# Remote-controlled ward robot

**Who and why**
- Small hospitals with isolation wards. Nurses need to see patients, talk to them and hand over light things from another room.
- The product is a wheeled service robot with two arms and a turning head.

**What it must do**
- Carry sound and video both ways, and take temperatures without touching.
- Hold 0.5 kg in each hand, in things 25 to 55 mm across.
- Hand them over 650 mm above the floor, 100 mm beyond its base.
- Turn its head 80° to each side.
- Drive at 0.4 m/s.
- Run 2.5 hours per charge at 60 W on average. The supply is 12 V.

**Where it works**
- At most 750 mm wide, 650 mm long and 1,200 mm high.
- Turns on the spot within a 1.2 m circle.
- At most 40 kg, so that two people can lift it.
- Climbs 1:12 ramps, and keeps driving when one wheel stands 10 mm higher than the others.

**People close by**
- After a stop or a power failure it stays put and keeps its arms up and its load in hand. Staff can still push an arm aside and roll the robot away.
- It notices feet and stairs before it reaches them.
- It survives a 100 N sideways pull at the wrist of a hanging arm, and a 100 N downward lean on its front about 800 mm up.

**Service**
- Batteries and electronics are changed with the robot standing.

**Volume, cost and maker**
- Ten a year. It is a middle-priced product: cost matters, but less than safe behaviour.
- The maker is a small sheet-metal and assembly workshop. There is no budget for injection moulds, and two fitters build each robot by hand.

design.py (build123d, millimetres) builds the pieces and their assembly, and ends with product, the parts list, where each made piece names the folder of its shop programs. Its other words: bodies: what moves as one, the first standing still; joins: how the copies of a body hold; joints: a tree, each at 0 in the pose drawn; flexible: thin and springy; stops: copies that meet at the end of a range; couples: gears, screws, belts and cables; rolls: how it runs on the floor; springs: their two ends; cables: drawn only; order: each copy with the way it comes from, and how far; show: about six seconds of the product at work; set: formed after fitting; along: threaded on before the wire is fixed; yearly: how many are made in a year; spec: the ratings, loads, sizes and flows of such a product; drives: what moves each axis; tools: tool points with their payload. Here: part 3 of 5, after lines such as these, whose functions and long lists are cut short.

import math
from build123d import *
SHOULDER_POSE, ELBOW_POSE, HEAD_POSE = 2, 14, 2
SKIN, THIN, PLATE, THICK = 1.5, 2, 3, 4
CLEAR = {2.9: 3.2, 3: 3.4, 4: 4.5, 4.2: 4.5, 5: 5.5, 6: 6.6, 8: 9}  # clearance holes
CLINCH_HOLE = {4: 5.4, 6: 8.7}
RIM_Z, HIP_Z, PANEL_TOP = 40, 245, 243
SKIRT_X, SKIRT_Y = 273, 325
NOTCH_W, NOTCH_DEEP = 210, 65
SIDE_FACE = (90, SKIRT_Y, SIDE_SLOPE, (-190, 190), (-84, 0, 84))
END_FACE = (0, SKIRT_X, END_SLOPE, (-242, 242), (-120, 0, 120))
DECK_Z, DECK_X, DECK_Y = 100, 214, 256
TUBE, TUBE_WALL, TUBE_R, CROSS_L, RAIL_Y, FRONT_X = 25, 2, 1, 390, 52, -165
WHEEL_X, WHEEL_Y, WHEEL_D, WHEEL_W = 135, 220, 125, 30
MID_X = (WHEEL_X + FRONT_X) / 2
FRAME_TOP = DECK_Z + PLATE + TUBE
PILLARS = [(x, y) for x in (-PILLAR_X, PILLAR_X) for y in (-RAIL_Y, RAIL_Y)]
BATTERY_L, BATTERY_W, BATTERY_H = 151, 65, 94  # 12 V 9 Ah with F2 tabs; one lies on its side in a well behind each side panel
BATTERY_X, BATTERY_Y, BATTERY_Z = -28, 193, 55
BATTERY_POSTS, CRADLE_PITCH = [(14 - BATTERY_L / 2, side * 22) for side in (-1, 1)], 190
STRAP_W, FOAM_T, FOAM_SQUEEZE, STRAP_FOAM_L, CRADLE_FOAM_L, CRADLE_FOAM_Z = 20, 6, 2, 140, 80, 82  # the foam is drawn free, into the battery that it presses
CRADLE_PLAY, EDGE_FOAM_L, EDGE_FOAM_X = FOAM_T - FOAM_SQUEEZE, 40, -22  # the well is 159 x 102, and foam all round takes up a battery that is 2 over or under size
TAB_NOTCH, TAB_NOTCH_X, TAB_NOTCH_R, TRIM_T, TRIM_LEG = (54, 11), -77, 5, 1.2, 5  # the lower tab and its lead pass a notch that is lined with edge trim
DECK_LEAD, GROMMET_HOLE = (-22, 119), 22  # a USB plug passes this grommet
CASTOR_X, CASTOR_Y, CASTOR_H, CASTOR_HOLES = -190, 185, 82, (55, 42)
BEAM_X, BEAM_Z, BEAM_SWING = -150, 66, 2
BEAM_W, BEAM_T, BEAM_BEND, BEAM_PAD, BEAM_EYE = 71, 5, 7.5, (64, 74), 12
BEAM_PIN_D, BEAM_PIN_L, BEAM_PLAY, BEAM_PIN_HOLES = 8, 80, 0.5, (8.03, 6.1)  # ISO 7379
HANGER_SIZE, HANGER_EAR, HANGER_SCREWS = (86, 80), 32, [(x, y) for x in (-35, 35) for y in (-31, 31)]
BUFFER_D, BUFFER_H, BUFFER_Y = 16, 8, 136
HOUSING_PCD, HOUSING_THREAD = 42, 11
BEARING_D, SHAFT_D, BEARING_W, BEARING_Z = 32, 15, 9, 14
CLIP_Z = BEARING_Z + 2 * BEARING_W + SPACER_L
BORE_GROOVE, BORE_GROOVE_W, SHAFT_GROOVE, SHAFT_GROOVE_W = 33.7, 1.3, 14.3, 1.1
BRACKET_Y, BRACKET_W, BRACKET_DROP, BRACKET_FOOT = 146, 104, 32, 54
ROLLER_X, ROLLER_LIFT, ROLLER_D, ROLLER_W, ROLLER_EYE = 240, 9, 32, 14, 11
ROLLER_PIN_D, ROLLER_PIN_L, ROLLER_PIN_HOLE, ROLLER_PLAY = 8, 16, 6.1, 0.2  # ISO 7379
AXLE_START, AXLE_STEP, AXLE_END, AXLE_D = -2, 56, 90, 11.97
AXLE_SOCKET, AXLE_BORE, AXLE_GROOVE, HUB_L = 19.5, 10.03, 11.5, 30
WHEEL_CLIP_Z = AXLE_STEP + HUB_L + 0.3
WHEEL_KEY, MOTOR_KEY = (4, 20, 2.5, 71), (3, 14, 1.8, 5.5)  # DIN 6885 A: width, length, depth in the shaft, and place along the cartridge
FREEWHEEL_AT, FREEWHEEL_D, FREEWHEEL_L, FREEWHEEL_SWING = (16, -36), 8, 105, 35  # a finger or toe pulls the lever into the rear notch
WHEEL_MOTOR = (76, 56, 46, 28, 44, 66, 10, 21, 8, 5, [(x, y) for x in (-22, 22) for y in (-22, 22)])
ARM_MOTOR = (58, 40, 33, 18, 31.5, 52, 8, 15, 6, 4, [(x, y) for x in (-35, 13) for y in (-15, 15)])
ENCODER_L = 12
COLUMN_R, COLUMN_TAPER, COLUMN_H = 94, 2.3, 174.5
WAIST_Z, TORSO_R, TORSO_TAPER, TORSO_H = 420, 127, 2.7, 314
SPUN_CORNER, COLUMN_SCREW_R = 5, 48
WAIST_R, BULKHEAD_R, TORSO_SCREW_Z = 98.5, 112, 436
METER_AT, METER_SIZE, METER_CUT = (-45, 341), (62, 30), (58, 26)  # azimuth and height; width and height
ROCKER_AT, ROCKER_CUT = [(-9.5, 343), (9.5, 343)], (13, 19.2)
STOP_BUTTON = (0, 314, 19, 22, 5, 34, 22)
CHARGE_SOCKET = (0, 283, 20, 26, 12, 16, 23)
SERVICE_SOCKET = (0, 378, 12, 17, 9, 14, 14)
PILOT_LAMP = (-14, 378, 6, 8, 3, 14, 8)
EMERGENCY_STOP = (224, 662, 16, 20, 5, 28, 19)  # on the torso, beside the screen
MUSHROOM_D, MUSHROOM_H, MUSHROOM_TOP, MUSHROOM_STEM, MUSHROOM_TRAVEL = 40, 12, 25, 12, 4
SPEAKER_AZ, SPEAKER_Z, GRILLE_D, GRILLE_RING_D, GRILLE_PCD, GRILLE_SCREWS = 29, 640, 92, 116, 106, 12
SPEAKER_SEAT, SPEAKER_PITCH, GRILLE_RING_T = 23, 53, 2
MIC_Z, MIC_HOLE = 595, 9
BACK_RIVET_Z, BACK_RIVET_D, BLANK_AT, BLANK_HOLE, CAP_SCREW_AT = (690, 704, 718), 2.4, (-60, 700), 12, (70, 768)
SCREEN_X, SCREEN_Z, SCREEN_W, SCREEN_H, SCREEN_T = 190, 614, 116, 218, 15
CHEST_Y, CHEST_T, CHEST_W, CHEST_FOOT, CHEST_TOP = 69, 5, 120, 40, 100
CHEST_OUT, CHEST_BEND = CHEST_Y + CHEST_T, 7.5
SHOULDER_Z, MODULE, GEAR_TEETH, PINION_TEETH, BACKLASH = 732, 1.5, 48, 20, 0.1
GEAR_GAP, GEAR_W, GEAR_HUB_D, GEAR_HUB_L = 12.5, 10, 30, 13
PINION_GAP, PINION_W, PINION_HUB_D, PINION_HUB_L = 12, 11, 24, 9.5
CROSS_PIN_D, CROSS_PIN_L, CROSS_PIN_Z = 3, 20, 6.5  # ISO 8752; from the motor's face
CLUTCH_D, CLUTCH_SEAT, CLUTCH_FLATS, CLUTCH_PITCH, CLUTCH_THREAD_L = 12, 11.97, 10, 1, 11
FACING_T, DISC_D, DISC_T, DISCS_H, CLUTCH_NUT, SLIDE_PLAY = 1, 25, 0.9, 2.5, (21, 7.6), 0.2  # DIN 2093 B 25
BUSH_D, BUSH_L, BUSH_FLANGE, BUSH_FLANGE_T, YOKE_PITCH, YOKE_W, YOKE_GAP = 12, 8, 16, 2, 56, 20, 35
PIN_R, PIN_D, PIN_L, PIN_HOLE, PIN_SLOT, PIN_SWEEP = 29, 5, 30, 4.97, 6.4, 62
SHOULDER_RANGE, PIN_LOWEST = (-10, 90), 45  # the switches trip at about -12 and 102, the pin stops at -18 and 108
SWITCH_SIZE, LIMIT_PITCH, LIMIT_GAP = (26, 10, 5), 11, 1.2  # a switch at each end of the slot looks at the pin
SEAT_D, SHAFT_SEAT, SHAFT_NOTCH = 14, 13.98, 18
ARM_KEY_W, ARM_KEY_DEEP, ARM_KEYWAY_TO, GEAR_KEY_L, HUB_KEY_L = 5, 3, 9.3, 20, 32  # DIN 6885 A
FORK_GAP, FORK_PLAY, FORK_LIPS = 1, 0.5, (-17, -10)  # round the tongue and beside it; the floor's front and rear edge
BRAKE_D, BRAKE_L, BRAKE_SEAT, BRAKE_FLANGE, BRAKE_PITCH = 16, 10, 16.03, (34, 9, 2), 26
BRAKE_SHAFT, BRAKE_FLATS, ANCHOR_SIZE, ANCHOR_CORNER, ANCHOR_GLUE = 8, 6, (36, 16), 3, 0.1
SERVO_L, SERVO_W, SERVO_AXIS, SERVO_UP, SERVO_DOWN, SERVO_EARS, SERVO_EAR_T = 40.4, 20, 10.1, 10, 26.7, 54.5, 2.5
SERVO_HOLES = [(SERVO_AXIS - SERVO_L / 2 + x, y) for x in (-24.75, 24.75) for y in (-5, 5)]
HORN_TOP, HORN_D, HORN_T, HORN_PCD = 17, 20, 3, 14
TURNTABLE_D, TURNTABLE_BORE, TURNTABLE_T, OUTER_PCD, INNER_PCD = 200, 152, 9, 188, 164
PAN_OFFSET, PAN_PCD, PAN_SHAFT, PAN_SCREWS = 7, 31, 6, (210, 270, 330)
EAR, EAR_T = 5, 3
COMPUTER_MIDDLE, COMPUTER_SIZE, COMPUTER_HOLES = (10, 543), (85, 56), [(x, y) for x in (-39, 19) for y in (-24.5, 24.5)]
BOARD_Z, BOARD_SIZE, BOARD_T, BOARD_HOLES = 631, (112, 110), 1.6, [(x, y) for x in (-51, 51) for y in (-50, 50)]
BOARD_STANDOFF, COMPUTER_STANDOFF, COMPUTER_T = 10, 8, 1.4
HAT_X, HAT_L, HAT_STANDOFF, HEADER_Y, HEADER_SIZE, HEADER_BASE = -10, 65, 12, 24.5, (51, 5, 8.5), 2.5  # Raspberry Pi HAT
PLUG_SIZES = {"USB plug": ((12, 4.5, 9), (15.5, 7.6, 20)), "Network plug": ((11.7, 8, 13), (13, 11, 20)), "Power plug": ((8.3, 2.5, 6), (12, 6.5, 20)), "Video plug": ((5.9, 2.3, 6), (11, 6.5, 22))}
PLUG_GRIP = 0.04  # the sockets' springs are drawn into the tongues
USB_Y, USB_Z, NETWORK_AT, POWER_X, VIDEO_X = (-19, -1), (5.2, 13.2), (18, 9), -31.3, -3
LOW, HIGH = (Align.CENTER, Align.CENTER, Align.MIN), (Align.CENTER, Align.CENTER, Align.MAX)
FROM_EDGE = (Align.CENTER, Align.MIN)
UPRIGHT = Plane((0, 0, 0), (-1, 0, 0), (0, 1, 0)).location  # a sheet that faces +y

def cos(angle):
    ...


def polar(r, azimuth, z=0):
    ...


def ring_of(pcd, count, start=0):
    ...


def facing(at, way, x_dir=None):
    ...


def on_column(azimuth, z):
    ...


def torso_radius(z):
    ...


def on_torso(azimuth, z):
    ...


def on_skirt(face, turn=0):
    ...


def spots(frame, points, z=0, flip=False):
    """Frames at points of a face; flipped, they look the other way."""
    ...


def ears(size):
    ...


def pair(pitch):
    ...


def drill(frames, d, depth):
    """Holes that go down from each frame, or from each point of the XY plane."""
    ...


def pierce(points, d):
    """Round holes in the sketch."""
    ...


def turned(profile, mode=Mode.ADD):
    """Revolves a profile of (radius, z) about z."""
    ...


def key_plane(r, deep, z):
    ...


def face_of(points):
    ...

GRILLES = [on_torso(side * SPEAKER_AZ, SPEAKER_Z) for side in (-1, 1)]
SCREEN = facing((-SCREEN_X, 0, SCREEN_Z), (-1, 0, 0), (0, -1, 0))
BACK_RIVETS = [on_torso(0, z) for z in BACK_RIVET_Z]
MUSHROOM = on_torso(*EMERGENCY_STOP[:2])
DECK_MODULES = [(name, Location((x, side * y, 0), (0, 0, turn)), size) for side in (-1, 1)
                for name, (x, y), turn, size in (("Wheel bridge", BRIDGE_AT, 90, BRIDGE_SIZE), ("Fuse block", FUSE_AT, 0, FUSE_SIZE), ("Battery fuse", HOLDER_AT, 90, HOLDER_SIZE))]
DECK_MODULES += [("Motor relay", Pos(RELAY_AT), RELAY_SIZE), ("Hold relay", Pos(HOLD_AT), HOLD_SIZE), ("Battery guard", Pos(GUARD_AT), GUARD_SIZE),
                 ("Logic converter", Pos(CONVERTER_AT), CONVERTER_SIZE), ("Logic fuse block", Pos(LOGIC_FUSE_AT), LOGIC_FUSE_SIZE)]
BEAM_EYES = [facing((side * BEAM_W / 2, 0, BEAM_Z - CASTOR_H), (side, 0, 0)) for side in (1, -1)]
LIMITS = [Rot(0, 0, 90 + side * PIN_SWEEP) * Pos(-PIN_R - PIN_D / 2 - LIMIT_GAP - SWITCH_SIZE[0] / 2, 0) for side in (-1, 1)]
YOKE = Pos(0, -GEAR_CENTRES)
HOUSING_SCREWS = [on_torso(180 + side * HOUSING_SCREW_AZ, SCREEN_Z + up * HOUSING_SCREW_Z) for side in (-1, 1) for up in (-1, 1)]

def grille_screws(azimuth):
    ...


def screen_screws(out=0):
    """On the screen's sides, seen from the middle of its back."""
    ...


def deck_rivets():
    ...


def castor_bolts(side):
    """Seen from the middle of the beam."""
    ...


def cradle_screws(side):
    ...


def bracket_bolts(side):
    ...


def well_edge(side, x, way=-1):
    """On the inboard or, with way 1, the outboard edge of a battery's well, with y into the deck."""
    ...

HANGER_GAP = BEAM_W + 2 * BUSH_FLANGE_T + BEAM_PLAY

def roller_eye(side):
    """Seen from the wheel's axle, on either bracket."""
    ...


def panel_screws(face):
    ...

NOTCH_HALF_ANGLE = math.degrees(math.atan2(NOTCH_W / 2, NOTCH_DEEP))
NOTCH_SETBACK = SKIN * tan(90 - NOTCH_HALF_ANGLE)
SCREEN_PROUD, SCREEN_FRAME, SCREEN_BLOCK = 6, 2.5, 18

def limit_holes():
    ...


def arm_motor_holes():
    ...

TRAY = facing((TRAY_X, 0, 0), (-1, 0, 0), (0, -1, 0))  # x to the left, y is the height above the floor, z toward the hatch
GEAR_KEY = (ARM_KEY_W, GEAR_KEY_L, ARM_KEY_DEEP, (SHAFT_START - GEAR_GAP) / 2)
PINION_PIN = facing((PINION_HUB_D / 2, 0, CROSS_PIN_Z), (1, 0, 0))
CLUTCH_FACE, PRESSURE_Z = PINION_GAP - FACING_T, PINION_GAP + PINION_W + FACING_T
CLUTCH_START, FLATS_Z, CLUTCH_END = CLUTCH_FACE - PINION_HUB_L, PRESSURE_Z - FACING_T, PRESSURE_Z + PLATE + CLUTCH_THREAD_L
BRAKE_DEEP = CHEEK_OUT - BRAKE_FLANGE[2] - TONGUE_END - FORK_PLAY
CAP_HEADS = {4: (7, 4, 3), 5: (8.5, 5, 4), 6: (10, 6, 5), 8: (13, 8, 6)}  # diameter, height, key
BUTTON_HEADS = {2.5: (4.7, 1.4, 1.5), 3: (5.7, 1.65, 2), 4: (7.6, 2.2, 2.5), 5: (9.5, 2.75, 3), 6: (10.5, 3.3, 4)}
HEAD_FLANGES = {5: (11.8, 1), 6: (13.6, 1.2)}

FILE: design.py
BEAM_PIN, ROLLER_PIN = ((*shoulder, 6, 11, (13, 5.5, 4)) for shoulder in ((BEAM_PIN_D, BEAM_PIN_L), (ROLLER_PIN_D, ROLLER_PIN_L)))  # shoulder, thread and head
PAN_HEADS = {2.9: (5.5, 2.4), 4.2: (8, 3.5)}
LOCK_NUTS = {3: (5.5, 2.4, 4), 6: (10, 5.2, 7)}
CLINCH_NUTS = {4: (7.9, 2), 6: (11, 4)}
CASTOR_D, CASTOR_W, CASTOR_PLATE, CASTOR_T, CASTOR_TRAIL = 65, 25, (70, 58), 2.5, 25
CASTOR_HUB, CASTOR_AXLE, CASTOR_RACE, CASTOR_RACE_H = 32, 8, 50, 9


def shank(d, long):
    return [(d / 2, 0.12 * d - long), (0.39 * d, -long), (0, -long)]


def hex_socket(z, key, deep):
    extrude(face_of([polar(key / 2 / cos(30), 60 * k, z) for k in range(6)]), deep, (0, 0, -1), mode=Mode.SUBTRACT)


def make_cap_screw(d, long):
    head, high, key = CAP_HEADS[d]
    with BuildPart() as screw:
        turned([(0, high), (0.45 * head, high), (head / 2, 0.9 * high), (head / 2, 0), (d / 2, 0), *shank(d, long)])
        hex_socket(high, key, 0.55 * high)
    return screw.part


def make_button_screw(d, long):
    head, high, key = BUTTON_HEADS[d]
    with BuildPart() as screw:
        turned([(0, high), (0.22 * head, high), (0.37 * head, 0.68 * high), (head / 2, 0.18 * high), (head / 2, 0), (d / 2, 0), *shank(d, long)])
        hex_socket(high, key, 0.6 * high)
    return screw.part


def make_flange_screw(d, long):
    flange, thick = HEAD_FLANGES[d]
    with BuildPart() as screw:
        add(make_button_screw(d, long))
        Cylinder(flange / 2, thick, align=LOW)
    return screw.part


def make_shoulder_screw(d, long, thread, thread_l, head):  # the shoulder's end on z = 0
    wide, high, key = head
    with BuildPart() as screw:
        turned([(0, long + high), (wide / 2, long + high), (wide / 2, long), (d / 2 - 0.01, long), (d / 2 - 0.01, 0), (thread / 2, 0), *shank(thread, thread_l)])
        hex_socket(long + high, key, 0.55 * high)
    return screw.part


def make_hexagon_standoff():  # M2.5, with a stud of 6
    with BuildPart() as standoff:
        with BuildSketch():
            RegularPolygon(2.5, 6, major_radius=False)
        extrude(amount=HAT_STANDOFF)
        Cylinder(1.25, 6, align=HIGH)
        drill([(0, 0, HAT_STANDOFF)], 2.5, 6)
    return standoff.part


def make_countersunk_screw(d, long):
    with BuildPart() as screw:
        turned([(0, 0), (1.12 * d, 0), (d / 2, -0.62 * d), *shank(d, long)])
        hex_socket(0, BUTTON_HEADS[d][2], 0.44 * d)
    return screw.part


def make_set_screw(d, long):
    with BuildPart() as screw:
        turned([(0, 0), (d / 2, 0), *shank(d, long)])
        hex_socket(0, d / 2, 0.39 * long)
    return screw.part


def make_tapping_screw(d, long):
    head, high = PAN_HEADS[d]
    with BuildPart() as screw:
        turned([(0, high), (0.33 * head, high), (head / 2, 0.58 * high), (head / 2, 0), (d / 2, 0), (d / 2, 0.8 * d - long), (0.1 * d, -long), (0, -long)])
        with Locations(Pos(0, 0, high), Pos(0, 0, high) * Rot(0, 0, 90)):
            Box(head / 2, d / 4, high, mode=Mode.SUBTRACT)
    return screw.part


def make_lock_nut(d):
    flats, body, high = LOCK_NUTS[d]
    with BuildPart() as nut:
        with BuildSketch():
            RegularPolygon(flats / 2, 6, major_radius=False)
        extrude(amount=body)
        turned([(0, body), (0.47 * flats, body), (0.4 * flats, high), (0, high)])
        Hole(d / 2)
    return nut.part


def make_clutch_nut():  # slotted, with a nylon ring
    wide, high = CLUTCH_NUT
    with BuildPart() as nut:
        turned([(CLUTCH_D / 2, 0), (wide / 2, 0), (wide / 2, 0.6 * high), (wide / 2 - 1.5, 0.6 * high), (wide / 2 - 2, high), (CLUTCH_D / 2, high)])
        with PolarLocations(wide / 2, 4):
            Box(3, 3, 2 * high, mode=Mode.SUBTRACT)
    return nut.part


def make_disc_springs():  # two, rim to rim, as fitted
    bore, rim, middle = (CLUTCH_D + SLIDE_PLAY) / 2, DISC_D / 2, DISCS_H / 2
    with BuildPart() as springs:
        turned([(bore, 0), (bore + 1, 0), (rim, middle - DISC_T), (rim, middle), (rim - 1, middle), (bore, DISC_T)])
        mirror(about=Plane.XY.offset(middle))
    return springs.part


def make_clinch_nut(d):
    body, high = CLINCH_NUTS[d]
    with BuildPart() as nut:
        turned([(d / 2, -0.9), (CLINCH_HOLE[d] / 2, -0.9), (CLINCH_HOLE[d] / 2, 0), (body / 2, 0), (body / 2, high), (d / 2, high)])
    return nut.part


def make_sleeve(outer, bore, low, high):
    """Standoffs, spacers and inserts."""
    with BuildPart() as sleeve:
        turned([(bore / 2, low), (outer / 2, low), (outer / 2, high), (bore / 2, high)])
    return sleeve.part


def make_flanged_bush():  # the flange stands on z = 0
    bore, deep = ARM_MOTOR[6] / 2 + 0.01, BUSH_FLANGE_T - BUSH_L
    with BuildPart() as bush:
        turned([(bore, deep), (BUSH_D / 2, deep), (BUSH_D / 2, 0), (BUSH_FLANGE / 2, 0), (BUSH_FLANGE / 2, BUSH_FLANGE_T), (bore, BUSH_FLANGE_T)])
    return bush.part


def make_foam(long):
    with BuildPart() as foam:
        Box(long, STRAP_W, FOAM_T, align=LOW)
    return foam.part


def make_edge_foam():  # its channel grips the deck's edge at y = 0
    with BuildPart() as foam:
        with BuildSketch(Plane.YZ):
            with Locations(((TRIM_LEG - FOAM_T) / 2, PLATE / 2)):
                RectangleRounded(TRIM_LEG + FOAM_T, PLATE + FOAM_T, 2.5)
            Rectangle(TRIM_LEG, PLATE, align=Align.MIN, mode=Mode.SUBTRACT)
        extrude(amount=EDGE_FOAM_L / 2, both=True)
    return foam.part


def make_edge_trim():  # as it lies round the three sides of a notch in the deck
    wide, long = TAB_NOTCH[0], 2 * TAB_NOTCH[1]
    with BuildPart() as trim:
        for out, low, high in ((TRIM_LEG, -TRIM_T, 0), (0, 0, PLATE), (TRIM_LEG, PLATE, PLATE + TRIM_T)):
            with BuildSketch(Plane.XY.offset(low)):
                RectangleRounded(wide + 2 * out, long + 2 * out, TAB_NOTCH_R + out)
                RectangleRounded(wide - 2 * TRIM_T, long - 2 * TRIM_T, TAB_NOTCH_R - TRIM_T, mode=Mode.SUBTRACT)
                Rectangle(2 * wide, long, align=FROM_EDGE, mode=Mode.INTERSECT)
            extrude(amount=high - low)
    return trim.part


def make_pin(d, long):
    with BuildPart() as pin:
        Cylinder(d / 2, long, align=LOW)
        chamfer(pin.edges().filter_by(GeomType.CIRCLE), min(d, long) / 10)
    return pin.part


def make_blind_rivet():  # 4.8, set in deck and tube
    grip = PLATE + TUBE_WALL
    with BuildPart() as rivet:
        turned([(0, 1), (1.5, 1), (1.5, 2), (3.2, 1.6), (5, 0.7), (5, 0), (2.4, 0), (2.4, -grip), (3.5, -grip), (3.5, -grip - 2), (2.2, -grip - 6), (0, -grip - 6)])
    return rivet.part


def make_small_rivet():  # set in the torso's wall
    r, grip = BACK_RIVET_D / 2, SKIN + 0.02
    with BuildPart() as rivet:
        turned([(0, 0.5), (0.7, 0.5), (0.7, 1), (1.6, 0.8), (2.5, 0.3), (2.5, 0), (r, 0), (r, -grip), (1.8, -grip), (1.8, -grip - 1), (1.1, -grip - 3), (0, -grip - 3)])
    return rivet.part


def make_hole_plug(panel):
    r, grip = BLANK_HOLE / 2, panel + 0.15
    with BuildPart() as plug:
        turned([(0, 1.5), (7, 1.3), (7.75, 1), (7.75, 0), (r - 0.05, 0), (r - 0.05, -grip), (r + 0.3, -grip), (r - 0.5, -9.5), (r - 1.1, -9.5), (r - 1.1, 0), (0, 0)])
        with Locations((0, 0, -0.8)):
            with PolarLocations(0, 2, 0, 180):
                Box(BLANK_HOLE + 2, 1.5, 9, align=HIGH, mode=Mode.SUBTRACT)  # four fingers
    return plug.part


def make_buffer():  # its glued face on z = 0
    with BuildPart() as buffer:
        Cone(6.7, BUFFER_D / 2, BUFFER_H, align=HIGH)
    return buffer.part


def make_spring_pin():
    with BuildPart() as pin:
        Cylinder(CROSS_PIN_D / 2, CROSS_PIN_L, align=HIGH)
        chamfer(pin.edges().filter_by(GeomType.CIRCLE), 0.3)
        Hole(CROSS_PIN_D / 2 - 0.6)
        Box(0.36, CROSS_PIN_D, 3 * CROSS_PIN_L, align=(Align.CENTER, Align.MAX, Align.CENTER), mode=Mode.SUBTRACT)
    return pin.part


def make_key(sizes):
    wide, long = sizes[:2]
    with BuildPart() as key:
        with BuildSketch():
            SlotOverall(long, wide)
        extrude(amount=wide)
    return key.part


def make_shaft_circlip(groove):
    with BuildPart() as clip:
        with BuildSketch():
            with Locations((0, 0.4)):
                Circle(groove / 2 + 1.8)
            with Locations((-3.3, -groove / 2 - 0.8), (3.3, -groove / 2 - 0.8)):
                Circle(1.9)
                Circle(0.8, mode=Mode.SUBTRACT)
            Circle(groove / 2, mode=Mode.SUBTRACT)
            Rectangle(3.3, SHAFT_D, align=(Align.CENTER, Align.MAX), mode=Mode.SUBTRACT)
        extrude(amount=1)
    return clip.part


def make_bore_circlip():
    with BuildPart() as clip:
        with BuildSketch():
            Circle(BORE_GROOVE / 2)
            with Locations((0, -0.6)):
                Circle(BORE_GROOVE / 2 - 2.6, mode=Mode.SUBTRACT)
            with Locations((-5.6, -12.8), (5.6, -12.8)):
                Circle(2.4)
                Circle(1.2, mode=Mode.SUBTRACT)
            Rectangle(6.6, BEARING_D, align=(Align.CENTER, Align.MAX), mode=Mode.SUBTRACT)
        extrude(amount=1.2)
    return clip.part


def make_bearing_outer_ring():  # 6002, with its seals
    with BuildPart() as ring:
        turned([(10.3, 0.3), (13.4, 0.3), (13.4, 0), (BEARING_D / 2, 0), (BEARING_D / 2, BEARING_W), (13.4, BEARING_W), (13.4, BEARING_W - 0.3), (10.3, BEARING_W - 0.3)])
    return ring.part


def make_elbow_brake():  # the flange's underside on z = 0
    with BuildPart() as brake:
        with BuildSketch():
            SlotOverall(*BRAKE_FLANGE[:2])
            pierce(pair(BRAKE_PITCH), CLEAR[3])
        extrude(amount=BRAKE_FLANGE[2])
        with Locations((0, 0, -BRAKE_DEEP)):
            Cylinder(BRAKE_D / 2, BRAKE_L, align=LOW)
            Cylinder(BRAKE_SHAFT / 2 + 0.03, BRAKE_L - 1, align=LOW, mode=Mode.SUBTRACT)
    return brake.part


def make_elbow_brake_shaft():  # z = 0 on the tongue's face
    with BuildPart() as shaft:
        with Locations((0, 0, -PLATE)):
            Cylinder(BRAKE_SHAFT / 2, PLATE + FORK_PLAY + BRAKE_L - 1.1, align=LOW)
        with Locations(*[(0, side * (BRAKE_FLATS + BRAKE_SHAFT) / 2, FORK_PLAY) for side in (-1, 1)]):
            Box(BRAKE_SHAFT, BRAKE_SHAFT, BRAKE_L, align=HIGH, mode=Mode.SUBTRACT)
        chamfer(shaft.edges().group_by(Axis.Z)[0], 0.3)
    return shaft.part


def make_grommet(hole, panel):
    r, bore, rim = hole / 2, hole / 2 - 2, hole / 2 + 1.3
    with BuildPart() as grommet:
        turned([(bore, -1.4), (rim, -1.4), (rim, 0), (r, 0), (r, panel), (rim, panel), (rim, panel + 1.4), (bore, panel + 1.4)])
    return grommet.part


def make_worm_motor(sizes):  # the mounting face on z = 0, the motor at -x with its encoder
    long, wide, high, end, can, can_l, shaft, _, deep, screw, holes = sizes
    with BuildPart() as motor:
        with Locations((end - long / 2, 0, 0)):
            Box(long, wide, high, align=HIGH)
        fillet(motor.edges().filter_by(Axis.Z), 3)
        with Locations(facing((end - long, 0, -high / 2), (-1, 0, 0))):
            Cylinder(can / 2, can_l, align=LOW)
            Cylinder(can / 2 - 3, can_l + ENCODER_L, align=LOW)
        Cylinder(shaft / 2 + 2.5, 1, align=LOW)
        drill([(0, 0, 1)], shaft + 0.1, high - 3)
        drill(spots(Pos(), holes), screw, deep)
    return motor.part


def freewheel_boss(side):
    """On the gearbox's flank; the lever goes on the side that lies underneath."""
    return facing((FREEWHEEL_AT[0], side * WHEEL_MOTOR[1] / 2, FREEWHEEL_AT[1]), (0, side, 0), (1, 0, 0))


def make_wheel_motor():
    with BuildPart() as motor:
        add(make_worm_motor(WHEEL_MOTOR))
        drill([freewheel_boss(side) for side in (-1, 1)], FREEWHEEL_D + 0.1, 15)
    return motor.part


def make_freewheel_lever():  # its cam shaft draws the gearbox's dog clutch
    with BuildPart() as lever:
        with BuildSketch(Plane.XY.offset(0.5)):
            SlotCenterPoint((FREEWHEEL_L / 2, 0), (0, 0), FREEWHEEL_D + 6)
        extrude(amount=PLATE)
        with Locations((0, 0, 0.5)):
            Cylinder(FREEWHEEL_D / 2, 15, align=HIGH)
    return lever.part


def make_wheel_motor_shaft():  # with its parallel key, which the motor's maker fits
    inside = WHEEL_MOTOR[2] - 4.1
    with BuildPart() as shaft:
        with Locations((0, 0, -inside)):
            add(make_pin(WHEEL_MOTOR[6], WHEEL_MOTOR[7] + inside))
        with Locations(key_plane(WHEEL_MOTOR[6] / 2, MOTOR_KEY[2], MOTOR_KEY[3] + THICK).location):
            add(make_key(MOTOR_KEY))
    return shaft.part


def make_shoulder_motor_shaft():
    with BuildPart() as shaft:
        with Locations((0, 0, -25)):
            add(make_pin(ARM_MOTOR[6], ARM_MOTOR[7] + 25))
        drill([facing((ARM_MOTOR[6] / 2, 0, CROSS_PIN_Z), (1, 0, 0))], CROSS_PIN_D, ARM_MOTOR[6] + 1)
    return shaft.part


def make_d_shaft(d, low, high, flat, flat_l):  # its flat faces +x
    with BuildPart() as shaft:
        with Locations((0, 0, low)):
            Cylinder(d / 2, high - low, align=LOW)
        chamfer(shaft.edges().group_by(Axis.Z)[-1], 0.4)
        with Locations((d / 2 - flat, 0, high)):
            Box(d, d, flat_l, align=(Align.MIN, Align.CENTER, Align.MAX), mode=Mode.SUBTRACT)
    return shaft.part


PAN_MOTOR_L = 70.3


def make_pan_motor():
    with BuildPart() as motor:
        with Locations((0, -PAN_OFFSET, 0)):
            Cylinder(18.5, 26.5, align=HIGH)
            Cylinder(17.25, 57.3, align=HIGH)
            Cylinder(15, PAN_MOTOR_L, align=HIGH)  # encoder
        Cylinder(6, 6, align=LOW)
        drill([(0, 0, 6)], PAN_SHAFT + 0.06, 12)
        drill([(x, y - PAN_OFFSET, 0) for x, y in ring_of(PAN_PCD, 6, 30) if y < PAN_OFFSET + 5], 3, 3.5)
    return motor.part


def make_wheel_centre():  # z = 0 on the axle's shoulder
    side = WHEEL_Y - WHEEL_W / 2 - BRACKET_Y - AXLE_STEP
    with BuildPart() as centre:
        turned([(6, 0), (14, 0), (14, 12), (46, 14), (46, side), (50, side), (50, side + WHEEL_W), (46, side + WHEEL_W), (46, 19), (14, 21), (14, HUB_L), (6, HUB_L)])
        Box(7.8, WHEEL_KEY[0], 2 * HUB_L, align=(Align.MIN, Align.CENTER, Align.CENTER), mode=Mode.SUBTRACT)
    return centre.part


def make_tyre():
    with BuildPart() as tyre:
        Cylinder(WHEEL_D / 2, WHEEL_W)
        fillet(tyre.edges().filter_by(GeomType.CIRCLE), 9)
        Hole(50)
    return tyre.part


def make_roller():  # z = 0 on the bracket
    with BuildPart() as roller:
        with Locations((0, 0, ROLLER_PIN_L / 2)):
            Cylinder(ROLLER_D / 2, ROLLER_W)
            fillet(roller.edges().filter_by(GeomType.CIRCLE), 2)
            Cylinder(ROLLER_PIN_D, ROLLER_PIN_L - ROLLER_PLAY)
            Hole((ROLLER_PIN_D + ROLLER_PLAY) / 2)
    return roller.part


def make_castor_plate():
    floor = 2 * CASTOR_T + CASTOR_RACE_H
    with BuildPart() as plate:
        with BuildSketch():
            RectangleRounded(*CASTOR_PLATE, 6)
            with GridLocations(*CASTOR_HOLES, 2, 2):
                Circle(CLEAR[6] / 2, mode=Mode.SUBTRACT)
        extrude(amount=-CASTOR_T)
        turned([(0, -CASTOR_T), (18, -CASTOR_T), (23, -6.5), (5, -6.5), (5, -floor - 0.2), (7.4, -floor - 0.2), (4.8, -floor - 2.6), (0, -floor - 2.6)])  # upper race and king pin
    return plate.part


def make_castor_fork():
    top, axle = -CASTOR_T - CASTOR_RACE_H, CASTOR_D / 2 - CASTOR_H
    with BuildPart() as fork:
        with BuildSketch(Plane.YZ):
            with Locations((0, top - CASTOR_H)):
                RectangleRounded(CASTOR_HUB + 2 * CASTOR_T, 2 * CASTOR_H, 2.5 * CASTOR_T)
                RectangleRounded(CASTOR_HUB, 2 * CASTOR_H - 2 * CASTOR_T, 1.5 * CASTOR_T, mode=Mode.SUBTRACT)
        extrude(amount=CASTOR_D, both=True)
        with BuildSketch(Plane.XZ):
            Polygon((CASTOR_RACE / 2, top), (-CASTOR_RACE / 2, top), (-CASTOR_TRAIL - 10, axle), (-CASTOR_TRAIL, axle - 10), (10 - CASTOR_TRAIL, axle - 6), (CASTOR_RACE / 2, top - 9), align=None)
        extrude(amount=CASTOR_D, both=True, mode=Mode.INTERSECT)
        turned([(0, top), (CASTOR_RACE / 2, top), (23, -6.7), (0, -6.7)])  # lower race
        drill([(0, 0, -6)], 10.2, 12)
        with Locations(Location((-CASTOR_TRAIL, 0, axle), (90, 0, 0))):
            Cylinder(CASTOR_AXLE / 2, CASTOR_HUB + 2 * CASTOR_T)
        for side in (-1, 1):
            with BuildSketch(Plane((-CASTOR_TRAIL, side * (CASTOR_HUB / 2 + CASTOR_T), axle), (1, 0, 0), (0, side, 0))):
                RegularPolygon(6.5, 6, major_radius=False)
            extrude(amount=5)
    return fork.part


def make_castor_wheel():
    with BuildPart() as wheel:
        Cylinder(CASTOR_D / 2, CASTOR_W)
        fillet(wheel.edges().filter_by(GeomType.CIRCLE), 4)
        drill([Pos(0, 0, CASTOR_W / 2), Pos(0, 0, -CASTOR_W / 2) * Rot(180, 0, 0)], CASTOR_D - 20, 7)
        Cylinder(9, CASTOR_HUB - 0.4)
        Hole(CASTOR_AXLE / 2 + 0.1)
    return wheel.part


def make_battery():
    with BuildPart() as battery:
        with BuildSketch():
            RectangleRounded(BATTERY_L, BATTERY_W, 3)
        extrude(amount=BATTERY_H)
        with Locations(*spots(Pos(), BATTERY_POSTS, BATTERY_H)):
            Box(12, 6.3, 6, align=LOW)  # tabs, with the leads' sleeves on them
    return battery.part


def module_foot(size):
    """The base of a module, with an ear at each end."""
    with Locations(*spots(Pos(), ears(size))):
        Box(2 * EAR + 1, 10, EAR_T, align=LOW)
    drill(spots(Pos(), ears(size), EAR_T), CLEAR[3], EAR_T)


def make_finned_module(size):
    long, wide, high = size
    with BuildPart() as module:
        Box(long, wide, high, align=LOW)
        with Locations((0, 0, high)):
            with GridLocations(long / 7, 0, 6, 1):
                Box(long / 14, wide, high / 3, align=HIGH, mode=Mode.SUBTRACT)
        module_foot(size)
    return module.part


def make_cased_module(size, ways=0):
    long, wide, high = size
    with BuildPart() as module:
        Box(long, wide, high, align=LOW)
        chamfer(module.edges().group_by(Axis.Z)[-1], 1)
        if ways:
            with Locations((0, 0, high)):
                with GridLocations(long / (ways + 0.5), 0, ways, 1):
                    Box(5, wide / 2, 4, align=HIGH, mode=Mode.SUBTRACT)
        module_foot(size)
    return module.part


def computer_sockets():
    """The mouth of each socket that is in use, by its plug."""
    end, flank = COMPUTER_SIZE[0] / 2, -COMPUTER_SIZE[1] / 2
    at_end = lambda y, z: facing((end, y, z), (1, 0, 0), (0, 1, 0))
    at_flank = lambda x: facing((x, flank, COMPUTER_T + 1.7), (0, -1, 0), (1, 0, 0))
    return {"USB plug": [at_end(y, z) for y in USB_Y for z in USB_Z], "Network plug": [at_end(*NETWORK_AT)], "Power plug": [at_flank(POWER_X)], "Video plug": [at_flank(VIDEO_X)]}


def make_computer():  # holes on 58 x 49
    end, flank = COMPUTER_SIZE[0] / 2, -COMPUTER_SIZE[1] / 2
    with BuildPart() as computer:
        with BuildSketch():
            RectangleRounded(*COMPUTER_SIZE, 3)
            pierce(COMPUTER_HOLES, 2.7)
        extrude(amount=COMPUTER_T)
        with Locations(*[(end, y, COMPUTER_T) for y in (*USB_Y, NETWORK_AT[0])]):
            Box(19, 14, 15, align=(Align.MAX, Align.CENTER, Align.MIN))
        with Locations(*[(x, flank, COMPUTER_T) for x in (POWER_X, VIDEO_X)]):
            Box(9.2, 7, 3.4, align=(Align.CENTER, Align.MIN, Align.MIN))
        for name, mouths in computer_sockets().items():
            with Locations(*mouths):
                wide, thick, deep = PLUG_SIZES[name][0]
                Box(wide - PLUG_GRIP, thick - PLUG_GRIP, deep, align=HIGH, mode=Mode.SUBTRACT)
        with Locations((HAT_X, HEADER_Y, COMPUTER_T)):
            Box(*HEADER_SIZE, align=LOW)
        with Locations((-13, 3, COMPUTER_T)):
            Box(15, 15, 7, align=LOW)
    return computer.part


def make_plug(name):
    tongue, body = PLUG_SIZES[name]
    with BuildPart() as plug:
        with BuildSketch():
            RectangleRounded(*body[:2], 2)
        extrude(amount=body[2])
        Box(*tongue, align=HIGH)
    return plug.part


def make_amplifier():  # a HAT on the computer's header, which it hands on
    with BuildPart() as hat:
        with BuildSketch():
            with Locations((HAT_X, 0)):
                RectangleRounded(HAT_L, COMPUTER_SIZE[1], 3)
            pierce(COMPUTER_HOLES, 2.7)
        extrude(amount=COMPUTER_T)
        with Locations((HAT_X, HEADER_Y, HEADER_SIZE[2] - HAT_STANDOFF)):
            Box(*HEADER_SIZE[:2], HAT_STANDOFF - HEADER_SIZE[2] + COMPUTER_T + HEADER_BASE, align=LOW)  # its pins stand in the sensor board's socket
        with Locations((HAT_X, -HEADER_Y + 2, COMPUTER_T)):
            Box(40, 7, HEADER_SIZE[2], align=LOW)  # sockets for speakers and microphone
    return hat.part


def make_barrel(d, long):  # a camera or a sensor, with its face on z = 0
    with BuildPart() as barrel:
        Cylinder(d / 2, long, align=HIGH)
        drill([(0, 0, 0)], 0.6 * d, 1)
    return barrel.part


def make_proximity_switch():  # the inductive one senses at its +x end, the Hall one through its top
    with BuildPart() as switch:
        Box(*SWITCH_SIZE, align=LOW)
        drill(spots(Pos(), pair(LIMIT_PITCH), SWITCH_SIZE[2]), CLEAR[3], SWITCH_SIZE[2])
    return switch.part


def make_sensor(size, pitch, eyes, d, out):  # its face on z = 0
    with BuildPart() as sensor:
        Box(*size, align=HIGH)
        with Locations(*spots(Pos(), eyes)):
            Cylinder(d / 2, out, align=LOW)
            with Locations((0, 0, out)):
                Cylinder(d / 2 - 1.5, 1.2, mode=Mode.SUBTRACT)
        drill(spots(Pos(), pair(pitch)), 3, 6)
    return sensor.part


def make_display_case(size, border, screws, deep):  # its back on z = 0
    wide, high, thick = size
    with BuildPart() as case:
        with BuildSketch():
            RectangleRounded(wide, high, 3)
        extrude(amount=thick)
        with Locations((0, 0, thick)):
            Box(wide - 2 * border + 2.4, high - 2 * border + 2.4, 1, align=HIGH, mode=Mode.SUBTRACT)
        drill(screws, 3, deep)
    return case.part


def make_display_glass(size, border):
    with BuildPart() as glass:
        with Locations((0, 0, size[2])):
            Box(size[0] - 2 * border, size[1] - 2 * border, 1, align=HIGH)
    return glass.part


def make_speaker():  # 66 mm; the front of its frame on z = 0
    with BuildPart() as speaker:
        with BuildSketch():
            RectangleRounded(66, 66, 7)
            pierce(ring_of(SPEAKER_PITCH * math.sqrt(2), 4, 45), 3.6)
        extrude(amount=-1.5)
        turned([(0, 0), (30, 0), (30, -1.5), (22.5, -17), (22.5, -29), (0, -29)])
        turned([(0, 0), (28, 0), (9, -15), (0, -12)], Mode.SUBTRACT)
    return speaker.part


def make_microphone():  # in a rubber holder
    with BuildPart() as microphone:
        turned([(0, 1), (2.5, 1), (2.5, 2), (5.5, 2), (6, 0), (MIC_HOLE / 2, 0), (MIC_HOLE / 2, -SKIN - 0.2), (5.2, -SKIN - 0.2), (4, -8), (0, -8)])
    return microphone.part


def snap_case(rim, cut, deep, proud):
    """A panel part's rim and body, with a sprung catch above and below."""
    with BuildPart() as case:
        with BuildSketch():
            RectangleRounded(*rim, 1.5)
        extrude(amount=proud)
        with BuildSketch():
            RectangleRounded(cut[0] - 0.3, cut[1] - 0.3, 1.6)
        extrude(amount=-deep)
        for side in (-1, 1):
            y = side * (cut[1] / 2 - 0.15)
            with Locations((0, y - side * 0.9, -0.3)):
                Box(7, 1.8, deep - 2, align=HIGH, mode=Mode.SUBTRACT)
            catch = [(y, 1 - deep), (y + side * 0.65, -SKIN - 0.15), (y - side * 0.7, -SKIN - 0.15), (y - side * 0.7, 1 - deep)]
            extrude(face_of([(-2.5, y, z) for y, z in catch]), 5, (1, 0, 0))
    return case.part


def make_rocker_housing():
    with BuildPart() as housing:
        add(snap_case((15, 21), ROCKER_CUT, 12.5, 2))
        with Locations((0, 0, 2)):
            Box(10, 16, 1.5, align=HIGH, mode=Mode.SUBTRACT)
    return housing.part


def make_rocker():
    with BuildPart() as rocker:
        extrude(face_of([(-5, y, z) for y, z in ((-8, 0.5), (8, 0.5), (8, 2.6), (0, 3.2), (-8, 5.6))]), 10, (1, 0, 0))
    return rocker.part


METER_WINDOW = (44, 18, 3)


def make_meter_case():
    with BuildPart() as case:
        add(snap_case(METER_SIZE, METER_CUT, 13, METER_WINDOW[2]))
        with Locations((0, 0, METER_WINDOW[2])):
            Box(*METER_WINDOW[:2], 1, align=HIGH, mode=Mode.SUBTRACT)
    return case.part


def make_panel_part(sizes, socket=0):
    thread, head, high, deep = sizes[2:6]
    with BuildPart() as part:
        turned([(0, high), (head / 2 - 1.5, high), (head / 2, high - 1.5), (head / 2, 0), (thread / 2, 0), (thread / 2, -10), (thread / 2 - 1, -10), (thread / 2 - 1, -deep), (0, -deep)])
        if socket:
            drill([(0, 0, high)], socket, high - 1)
    return part.part


def make_emergency_stop():
    with BuildPart() as body:
        add(make_panel_part(EMERGENCY_STOP))
        drill([(0, 0, EMERGENCY_STOP[4])], MUSHROOM_STEM + 0.3, EMERGENCY_STOP[4] + 2 * MUSHROOM_TRAVEL)
    return body.part


def make_mushroom():
    with BuildPart() as head:
        with Locations((0, 0, MUSHROOM_TOP)):
            Cylinder(MUSHROOM_D / 2, MUSHROOM_H, align=HIGH)
            fillet(head.edges().group_by(Axis.Z)[-1], 7)
            fillet(head.edges().group_by(Axis.Z)[0], 1.5)
            Cylinder(MUSHROOM_STEM / 2, MUSHROOM_TOP + MUSHROOM_TRAVEL, align=HIGH)
    return head.part


def make_panel_nut(sizes):
    with BuildPart() as nut:
        with BuildSketch():
            RegularPolygon(sizes[6] / 2, 6, major_radius=False, rotation=30)
            Circle(sizes[2] / 2, mode=Mode.SUBTRACT)
        extrude(amount=3)
    return nut.part


def make_servo_case():  # the ears' underside on z = 0
    mid = SERVO_AXIS - SERVO_L / 2
    with BuildPart() as case:
        with BuildSketch(Plane.XY.offset(-SERVO_DOWN)):
            with Locations((mid, 0)):
                RectangleRounded(SERVO_L, SERVO_W, 1)
        extrude(amount=SERVO_UP + SERVO_DOWN)
        with BuildSketch():
            with Locations((mid, 0)):
                RectangleRounded(SERVO_EARS, SERVO_W, 1.6)
            pierce(SERVO_HOLES, 4.2)
        extrude(amount=SERVO_EAR_T)
        with Locations((0, 0, SERVO_UP)):
            Cylinder(4, 1.6, align=LOW)
        drill([(0, 0, SERVO_UP + 1.6)], 6, 6)
    return case.part


def make_servo_horn():  # on its output spline
    with BuildPart() as horn:
        turned([(0, 6), (2.95, 6), (2.95, 11.8), (4.5, 11.8), (4.5, HORN_TOP - HORN_T), (HORN_D / 2, HORN_TOP - HORN_T), (HORN_D / 2, HORN_TOP), (2.7, HORN_TOP), (2.7, HORN_TOP - 1), (0, HORN_TOP - 1)])
        drill(spots(Pos(), ring_of(HORN_PCD, 4), HORN_TOP), 3, HORN_T)
    return horn.part

def make_turntable_outer_ring():
    race = (OUTER_PCD + INNER_PCD) / 4
    with BuildPart() as ring:
        turned([(race + 0.3, 0), (TURNTABLE_D / 2, 0), (TURNTABLE_D / 2, TURNTABLE_T - 0.5), (race + 0.3, TURNTABLE_T - 0.5), (race + 0.3, 6), (race + 1.8, 4.5), (race + 0.3, 3)])
        stop, *others = spots(Pos(), ring_of(OUTER_PCD, 4, 180), TURNTABLE_T - 0.5)
        drill([stop], CLEAR[4], TURNTABLE_T)
        with Locations(*others):
            CounterSinkHole(CLEAR[4] / 2, 4.48, TURNTABLE_T, 90)  # three countersunk screws centre it
    return ring.part


def make_turntable_inner_ring():  # with its row of balls
    race = (OUTER_PCD + INNER_PCD) / 4
    with BuildPart() as ring:
        turned([(TURNTABLE_BORE / 2, 0), (race + 0.2, 0), (race + 0.2, 3), (race + 1.7, 4.5), (race + 0.2, 6), (race + 0.2, TURNTABLE_T), (TURNTABLE_BORE / 2, TURNTABLE_T)])
        drill(spots(Pos(), ring_of(INNER_PCD, 4, 45), TURNTABLE_T), CLEAR[4], TURNTABLE_T)
    return ring.part


# ---------------------------------------------------------------- Where each copy sits, and the order of assembly

PLACES, BODIES, JOINS, ORDER = {}, {"frame": []}, [], []
SIDES = {-1: "left", 1: "right"}
UP, DOWN, FLIP = (0, 0, 1), (0, 0, -1), Rot(180, 0, 0)


def xyz(v):
    return [round(c, 4) + 0 for c in Vector(v)]


def out_of(frame):
    return Plane(frame).z_dir


def copy(name, place, body="frame"):
    PLACES.setdefault(name, []).append(place)
    label = f"{name}-{len(PLACES[name])}"
    BODIES.setdefault(body, []).append(label)
    return label


def put(steps, copies, way=None, travel=60, *then):
    """One step: the copies come from this way; with then, they come round corners."""
    step = {"put": copies if isinstance(copies, list) else [copies]}
    if then:
        step["path"] = [xyz(move) for move in (Vector(way) * travel, *then)]
    elif way:
        step |= {"from": xyz(way), "travel": travel}
    steps.append(step)
    return copies


def fit(steps, name, frames, body="frame", travel=30, join=None, back=False):
    """Copies that come in along their own axes; join is (copy, kind)."""
    by_way = {}
    for frame in frames:
        by_way.setdefault(tuple(xyz(out_of(frame) * (-1 if back else 1))), []).append(copy(name, frame, body))
    for way, copies in by_way.items():
        put(steps, copies, way, travel)
    copies = sum(by_way.values(), [])
    JOINS.extend([each, *join] for each in copies if join)
    return copies


def group(name, steps):
    ORDER.append({"group": name, "steps": steps})
    return "@" + name


def half_turn(side):
    return Rot(0, 0, 90 - 90 * side)


def handed(side, frame):
    """A frame of the right arm, on either side."""
    plane, mirrored = Plane(frame), lambda v: (v.X, side * v.Y, v.Z)
    return facing(mirrored(plane.origin), mirrored(plane.z_dir), mirrored(plane.x_dir))


def set_screw_at(tip, long, z):
    return facing((tip + long, 0, z), (1, 0, 0))


def fit_key(steps, name, shaft_at, d, sizes, body):
    fit(steps, name, [shaft_at * key_plane(d / 2, *sizes[2:]).location], body, 15)


def screw_down(steps, name, frame, size, body="frame"):
    module = fit(steps, name, [frame], body, 50)
    fit(steps, "Button screw M3x6", spots(frame, ears(size), EAR_T), body)
    return module


def cartridge(name, housing_at, shaft_name, shaft_at, body):
    steps, out = [], out_of(housing_at)
    housing = put(steps, copy("Bearing housing", housing_at))
    shaft = put(steps, copy(shaft_name, shaft_at, body), -out, 140)
    for z in (BEARING_Z, CLIP_Z - BEARING_W):
        rings = [copy("Bearing outer ring", housing_at * Pos(0, 0, z)), copy("Bearing inner ring", shaft_at * Pos(0, 0, z), body)]
        JOINS.extend([[rings[0], housing, "press"], [rings[1], shaft, "press"]])  # H7 and k5 seats, drawn at nominal size; shoulders and circlips locate the rings
        put(steps, rings, out, 130)
        if z == BEARING_Z:
            fit(steps, "Bearing spacer", [housing_at * Pos(0, 0, z + BEARING_W)], travel=120)
    fit(steps, "Bore circlip", [housing_at * Pos(0, 0, CLIP_Z)], travel=100, join=(housing, "snap"))
    fit(steps, "Shaft circlip", [shaft_at * Pos(0, 0, CLIP_Z)], body, 100, (shaft, "snap"))
    return group(name, steps), shaft


def wheel_frame(side):
    return Pos(WHEEL_X, side * BRACKET_Y, WHEEL_D / 2) * half_turn(side) * UPRIGHT


def wheel_motor_frame(side):
    return wheel_frame(side) * Pos(0, 0, -THICK) * half_turn(-side)


def freewheel_frame(side):
    return wheel_motor_frame(side) * freewheel_boss(side)


def roller_frame(side):
    return wheel_frame(side) * Pos(roller_eye(side))


def wheel_drive(side):
    steps, body, frame = [], f"{SIDES[side]} wheel", wheel_frame(side)
    axle, out = frame * Rot(0, 0, -45), out_of(frame)
    bearings, shaft = cartridge(f"{body} cartridge", axle, "Wheel axle", axle, body)
    put(steps, copy(f"{SIDES[side].title()} drive bracket", frame * Pos(0, 0, -THICK)))
    put(steps, bearings, out, 70)
    fit(steps, "Countersunk screw M4x12", spots(frame, ring_of(HOUSING_PCD, 4), -THICK, True))
    put(steps, [copy("Wheel motor", wheel_motor_frame(side)), copy("Wheel motor shaft", axle * Pos(0, 0, -THICK), body),
                copy("Freewheel lever", freewheel_frame(side), f"{SIDES[side]} freewheel lever")], -out, 40)
    fit(steps, "Cap screw M5x10", spots(frame, WHEEL_MOTOR[-1]), travel=70)
    fit_key(steps, "Key", axle, AXLE_D, WHEEL_KEY, body)
    put(steps, [copy("Wheel centre", axle * Pos(0, 0, AXLE_STEP), body), copy("Tyre", axle * Pos(0, 0, WHEEL_Y - BRACKET_Y), body)], out, 45)
    fit(steps, "Wheel circlip", [axle * Pos(0, 0, WHEEL_CLIP_Z)], body, join=(shaft, "snap"))
    fit(steps, "Anti-tip roller", [roller_frame(side)], f"{SIDES[side]} roller")
    fit(steps, "Shoulder screw 8x16", [roller_frame(side)], travel=40)
    fit(steps, "Lock nut M6", [roller_frame(side) * Pos(0, 0, -THICK) * FLIP])
    return group(f"{body} drive", steps)


def castor_beam():
    steps, body, under = [], "castor beam", Pos(BEAM_X, 0, CASTOR_H)
    beam = put(steps, copy("Castor beam", under, body))
    fit(steps, "Flanged bush", [under * eye for eye in BEAM_EYES], body, join=(beam, "press"))
    fit(steps, "Clinch nut M6", spots(under, castor_bolts(-1) + castor_bolts(1), BEAM_T), body, join=(beam, "press"))
    fit(steps, "Buffer", spots(Pos(), [(FRONT_X, side * BUFFER_Y) for side in SIDES], CASTOR_H + BEAM_T, True), body, join=(beam, "glue"), back=True)
    for side, name in SIDES.items():
        pivot = Pos(CASTOR_X, side * CASTOR_Y, CASTOR_H)
        put(steps, [copy("Castor plate", pivot * Rot(0, 0, 90), body), copy("Castor fork", pivot * Rot(0, 0, 180), f"{name} castor fork"),
                    copy("Castor wheel", Location((CASTOR_X + CASTOR_TRAIL, side * CASTOR_Y, CASTOR_D / 2), (90, 0, 0)), f"{name} castor wheel")], DOWN)
        fit(steps, "Cap screw M6x12", spots(under, castor_bolts(side), -CASTOR_T, True), body)
    return group(body, steps)


def skirt_screws(row, z=SKIN, flip=False, faces=(SIDE_FACE, END_FACE)):
    return [spot for face in faces for turn in (0, 180) for spot in spots(on_skirt(face, turn), panel_screws(face)[row], z, flip)]


def build_base():
    top, tubes = Pos(0, 0, DECK_Z + PLATE), []
    middle = FRAME_TOP - TUBE / 2
    cross = [copy("Cross tube", Location((x, 0, middle), (0, 0, 90))) for x in (FRONT_X, WHEEL_X)]
    rails = [copy("Frame rail", Pos(MID_X, y, middle)) for y in (-RAIL_Y, RAIL_Y)]
    JOINS.extend([rail, tube, "weld"] for rail in rails for tube in cross)
    put(tubes, cross[0])
    put(tubes, rails, (1, 0, 0))
    put(tubes, cross[1], (1, 0, 0))
    frame = group("tube frame", tubes)

    deck = put(ORDER, copy("Deck", Pos(0, 0, DECK_Z)))
    hanger = Pos(BEAM_X, 0, DECK_Z - THICK)
    fit(ORDER, "Clinch nut M4", skirt_screws(0, -PLATE, True) + spots(Pos(), cradle_screws(-1) + cradle_screws(1), DECK_Z, True), travel=10, join=(deck, "press"))
    fit(ORDER, "Clinch nut M6", spots(top, bracket_bolts(-1) + bracket_bolts(1)) + spots(hanger, HANGER_SCREWS, THICK + PLATE), join=(deck, "press"))
    put(ORDER, frame, UP)
    fit(ORDER, "Blind rivet", spots(Pos(), deck_rivets(), DECK_Z, True), join=(deck, "stake"))  # set by pulling the mandrel
    fit(ORDER, "Pillar", spots(Pos(), PILLARS, FRAME_TOP))
    fit(ORDER, "Cap screw M8x20", spots(Pos(), PILLARS, FRAME_TOP - TUBE_WALL, True), travel=60)
    fit(ORDER, "Large grommet", [Pos(DECK_LEAD[0], side * DECK_LEAD[1], DECK_Z) for side in SIDES], join=(deck, "snap"))
    put(ORDER, copy("Beam hanger", hanger), DOWN)
    fit(ORDER, "Cap screw M6x12", spots(hanger, HANGER_SCREWS, 0, True))
    put(ORDER, castor_beam(), DOWN)
    seat = facing((BEAM_X - HANGER_GAP / 2, 0, BEAM_Z), (1, 0, 0))
    fit(ORDER, "Shoulder screw 8x80", [seat], travel=100)
    fit(ORDER, "Lock nut M6", [seat * Pos(0, 0, -THICK) * FLIP])
    for side in SIDES:
        put(ORDER, wheel_drive(side), DOWN, 80)
        fit(ORDER, "Cap screw M6x12", spots(Pos(), bracket_bolts(side), DECK_Z - THICK, True))
        for name, x, way in (("Edge trim", TAB_NOTCH_X, -1), ("Edge foam", EDGE_FOAM_X, -1), ("Edge foam", EDGE_FOAM_X, 1)):
            JOINS.append([put(ORDER, copy(name, Pos(0, 0, DECK_Z) * well_edge(side, x, way)), (0, -side * way, 0), 30, (0, 0, 60)), deck, "glue"])
        bench, wall = [], BATTERY_L / 2 + CRADLE_PLAY
        cradle = put(bench, copy("Battery cradle", Pos(BATTERY_X, side * BATTERY_Y, BATTERY_Z - THIN)))
        fit(bench, "Cradle foam", [facing((BATTERY_X + end * wall, side * BATTERY_Y, CRADLE_FOAM_Z), (-end, 0, 0), (0, 1, 0)) for end in (-1, 1)], join=(cradle, "glue"))
        put(ORDER, group(f"{SIDES[side]} battery cradle", bench), UP)
    for name, frame, size in DECK_MODULES:
        screw_down(ORDER, name, top * frame, size)


def build_skirt():
    steps, crown_steps, h = [], [], NOTCH_HALF_ANGLE
    crown = put(crown_steps, copy("Skirt crown", Pos(0, 0, HIP_Z - THIN)))
    fit(crown_steps, "Clinch nut M4", skirt_screws(1, -THIN, True) + spots(Pos(), ring_of(2 * COLUMN_SCREW_R, 4), HIP_Z - THIN, True), travel=10, join=(crown, "press"))
    fit(crown_steps, "Trunk grommet", [Pos(0, 0, HIP_Z - THIN)], join=(crown, "snap"))
    put(steps, group("crown", crown_steps))
    notch = facing((SKIRT_X - NOTCH_DEEP, 0, RIM_Z), polar(1, h - 90), polar(1, h)) * Pos(NOTCH_SETBACK, 0, -SKIN)
    for turn, name in ((0, "rear panel"), (180, "front panel")):
        bench, frame = [], on_skirt(END_FACE, turn)
        end = put(bench, copy("End panel", frame))
        JOINS.append([put(bench, copy("Notch liner", Rot(0, 0, turn) * notch), DOWN, 90), end, "weld"])
        put(steps, group(name, bench), out_of(frame))
    fit(steps, "Button screw M4x8", skirt_screws(1, faces=[END_FACE]))
    put(ORDER, group("skirt", steps), UP, 400)
    fit(ORDER, "Button screw M4x8", skirt_screws(0, faces=[END_FACE]))


def battery_frame(side):
    """On its side, with the tabs inboard and at the front."""
    return Pos(BATTERY_X, side * (BATTERY_Y + BATTERY_H / 2), BATTERY_Z + BATTERY_W / 2) * Rot(90 * side, 0, 0)


def close_up():
    """What is changed in service goes in last, with the robot standing: the batteries through the sides, the side panels over them and the fuses, the screen over the boards."""
    for side, name in SIDES.items():
        put(ORDER, copy("Battery", battery_frame(side)), UP, DECK_Z + 2 * PLATE - BATTERY_Z, (0, side * 200, 0))
        steps, lid = [], Pos(BATTERY_X, side * BATTERY_Y, BATTERY_Z + BATTERY_W - FOAM_SQUEEZE)
        strap = put(steps, copy("Battery strap", lid * Pos(0, 0, FOAM_T)))
        fit(steps, "Battery foam", [lid], join=(strap, "glue"), back=True)
        put(ORDER, group(f"{name} battery strap", steps), UP, 25, (0, side * 150, 0))
        fit(ORDER, "Button screw M4x10", spots(Pos(), cradle_screws(side), DECK_Z + PLATE + THIN + SKIN))
    fit(ORDER, "Side panel", [on_skirt(SIDE_FACE, turn) for turn in (0, 180)])
    fit(ORDER, "Button screw M4x8", skirt_screws(0, faces=[SIDE_FACE]) + skirt_screws(1, faces=[SIDE_FACE]))
    back = SCREEN * Pos(0, 0, -SCREEN_T)
    put(ORDER, [copy(name, back) for name in ("Screen", "Screen glass")], out_of(SCREEN))
    fit(ORDER, "Button screw M3x8", [back * screw for screw in screen_screws(SCREEN_FRAME)])


PANEL_PARTS = {"Stop button": STOP_BUTTON, "Charge socket": CHARGE_SOCKET, "Service socket": SERVICE_SOCKET, "Pilot lamp": PILOT_LAMP}


def fit_panel_part(steps, names, frame, sizes, radius):
    put(steps, [copy(name, frame) for name in names], out_of(frame), 50)
    fit(steps, names[0] + " nut", [frame * Pos(0, 0, -SKIN - (sizes[6] / 2) ** 2 / (2 * radius) - 3)], travel=40, back=True)


def build_column():
    steps = []
    column = put(steps, copy("Column", Pos(0, 0, HIP_Z)))
    for name, sizes in PANEL_PARTS.items():
        fit_panel_part(steps, [name], on_column(*sizes[:2]), sizes, COLUMN_R)
    for names, at in zip([("Meter", "Meter face"), ("Rocker switch", "Rocker"), ("Start switch", "Start rocker")], [METER_AT, *ROCKER_AT]):
        case, _ = put(steps, [copy(name, on_column(*at)) for name in names], out_of(on_column(*at)), 30)
        JOINS.append([case, column, "snap"])
    JOINS.append(["Meter face-1", "Meter-1", "glue"])  # as sold
    put(ORDER, group("column", steps), UP, 190)
    fit(ORDER, "Button screw M4x8", spots(Pos(), ring_of(2 * COLUMN_SCREW_R, 4), HIP_Z + SKIN))
    put(ORDER, copy("Waist plate", Pos(0, 0, WAIST_Z - PLATE)), UP)


def build_torso():
    steps = []
    torso = put(steps, copy("Torso", Pos(0, 0, WAIST_Z)))
    bench, floor = [], Pos(0, 0, WAIST_Z + SKIN)
    bulkhead = put(bench, copy("Bulkhead", floor))
    fit(bench, "Trunk grommet", [floor], join=(bulkhead, "snap"))
    put(steps, group("bulkhead", bench), UP, 330)
    fit(steps, "Tapping screw 2.9x9.5", [on_torso(azimuth, TORSO_SCREW_Z) for azimuth in (90, 270)])
    for (side, name), frame in zip(SIDES.items(), GRILLES):
        bench, seat = [], frame * Pos(0, 0, -SPEAKER_SEAT)
        put(bench, copy("Grille", frame))
        fit(bench, "Speaker", [seat], back=True)
        fit(bench, "Tapping screw 2.9x9.5", spots(seat, ring_of(SPEAKER_PITCH * math.sqrt(2), 4, 45), -1.5, True))
        put(steps, group(f"{name} speaker", bench), -out_of(frame), 15, (0, 0, 170))
        fit(steps, "Grille ring", [frame])
        fit(steps, "Tapping screw 2.9x9.5", [screw * Pos(0, 0, GRILLE_RING_T) for screw in grille_screws(side * SPEAKER_AZ)])
    fit(steps, "Microphone", [on_torso(0, MIC_Z)], join=(torso, "snap"))
    fit(steps, "Small rivet", BACK_RIVETS, join=(torso, "stake"))
    fit(steps, "Hole plug", [on_torso(*BLANK_AT)], join=(torso, "snap"))
    fit_panel_part(steps, ["Emergency stop", "Mushroom"], MUSHROOM, EMERGENCY_STOP, torso_radius(EMERGENCY_STOP[1]))
    fit(steps, "Screen housing", [SCREEN])
    fit(steps, "Tapping screw 4.2x13", [screw * Pos(0, 0, -SKIN - 0.06) * FLIP for screw in HOUSING_SCREWS])
    put(ORDER, group("torso", steps), UP)


def shoulder_frame(side):
    """On the outer face of the chest's side: y up, z outward."""
    return half_turn(side) * Pos(0, CHEST_OUT, SHOULDER_Z) * UPRIGHT


PIN_POSE, KEY_TOP = SHOULDER_POSE - PIN_LOWEST, SEAT_D / 2 - ARM_KEY_DEEP + ARM_KEY_W


def shoulder_shaft_frame(side):
    return shoulder_frame(side) * Rot(0, 0, 270 + side * PIN_POSE)


def shoulder_drive(side):
    steps, name, frame, shaft = [], SIDES[side], shoulder_frame(side), shoulder_shaft_frame(side)
    arm, rotor, out = f"{name} upper arm", f"{name} shoulder pinion", out_of(frame)
    bearings, _ = cartridge(f"{name} shoulder cartridge", frame * Rot(0, 0, 90), "Shoulder shaft", shaft, arm)
    gear_steps, gear_at = [], shaft * Pos(0, 0, -GEAR_GAP - GEAR_W)
    gear = put(gear_steps, copy("Shoulder gear", gear_at, arm))
    fit(gear_steps, "Stop pin", [gear_at * Pos(PIN_R, 0, 0)], arm, join=(gear, "press"))
    pinned = group(f"{name} shoulder gear", gear_steps)
    yoke_steps, motor = [], frame * YOKE
    yoke_at = motor * Pos(0, 0, -CHEST_T - YOKE_GAP) * FLIP
    yoke = put(yoke_steps, copy("Pinion yoke", yoke_at))
    fit(yoke_steps, "Flanged bush", [yoke_at * Pos(0, 0, CHEST_T)], join=(yoke, "press"))
    bushed = group(f"{name} yoke", yoke_steps)

    put(steps, copy("Chest side", frame * Pos(0, 0, -CHEST_T)))
    put(steps, bearings, out)
    fit(steps, "Button screw M4x12", spots(frame, ring_of(HOUSING_PCD, 4, 45), -CHEST_T, True))
    fit(steps, "Limit switch", [frame * switch for switch in LIMITS])
    fit(steps, "Button screw M3x10", spots(frame, limit_holes(), SWITCH_SIZE[2]))
    pitch = 360 / PINION_TEETH
    pinion = motor * Rot(0, 0, -side * PIN_POSE * GEAR_TEETH / PINION_TEETH % pitch - pitch / 2) * FLIP
    bench = []
    put(bench, [copy("Shoulder motor", motor * facing((0, 0, 0), DOWN, (0, 1, 0))), copy("Shoulder motor shaft", pinion, rotor)])
    extension = put(bench, copy("Pinion shaft", pinion, rotor), -out)
    fit(bench, "Spring pin", [pinion * PINION_PIN * Pos(0, 0, (CROSS_PIN_L - PINION_HUB_D) / 2)], rotor, 22, (extension, "press"))
    put(steps, group(f"{name} shoulder motor", bench), out)
    fit(steps, "Button screw M4x10", spots(frame, arm_motor_holes(), -CHEST_T, True))  # tightened last, when the yoke's bush has lined the motor up
    for piece, z in (("Friction washer", CLUTCH_FACE), ("Shoulder pinion", PINION_GAP), ("Friction washer", FLATS_Z), ("Pressure washer", PRESSURE_Z),
                     ("Disc springs", PRESSURE_Z + PLATE), ("Clutch nut", PRESSURE_Z + PLATE + DISCS_H)):
        fit(steps, piece, [pinion * Pos(0, 0, z)], rotor, 50)
    fit_key(steps, "Gear key", shaft, SEAT_D, GEAR_KEY, arm)
    put(steps, pinned, -out)
    fit(steps, "Set screw M6x6", [gear_at * set_screw_at(KEY_TOP, 6, -GEAR_HUB_L / 2)], arm)
    fit(steps, "Yoke post", spots(yoke_at, pair(YOKE_PITCH), -YOKE_GAP))
    fit(steps, "Flange screw M5x12", spots(motor, pair(YOKE_PITCH)))
    put(steps, bushed, -out)
    fit(steps, "Flange screw M5x12", spots(yoke_at, pair(YOKE_PITCH), CHEST_T))
    return group(f"{name} shoulder drive", steps)


BOARD_AT = TRAY * Pos(0, BOARD_Z, PLATE + BOARD_STANDOFF)
COMPUTER_AT = TRAY * Pos(*COMPUTER_MIDDLE, PLATE + COMPUTER_STANDOFF)
HAT_AT = COMPUTER_AT * Pos(0, 0, COMPUTER_T + HAT_STANDOFF)
SENSOR_BOARD_AT = HAT_AT * Pos(0, 0, COMPUTER_T + HAT_STANDOFF)
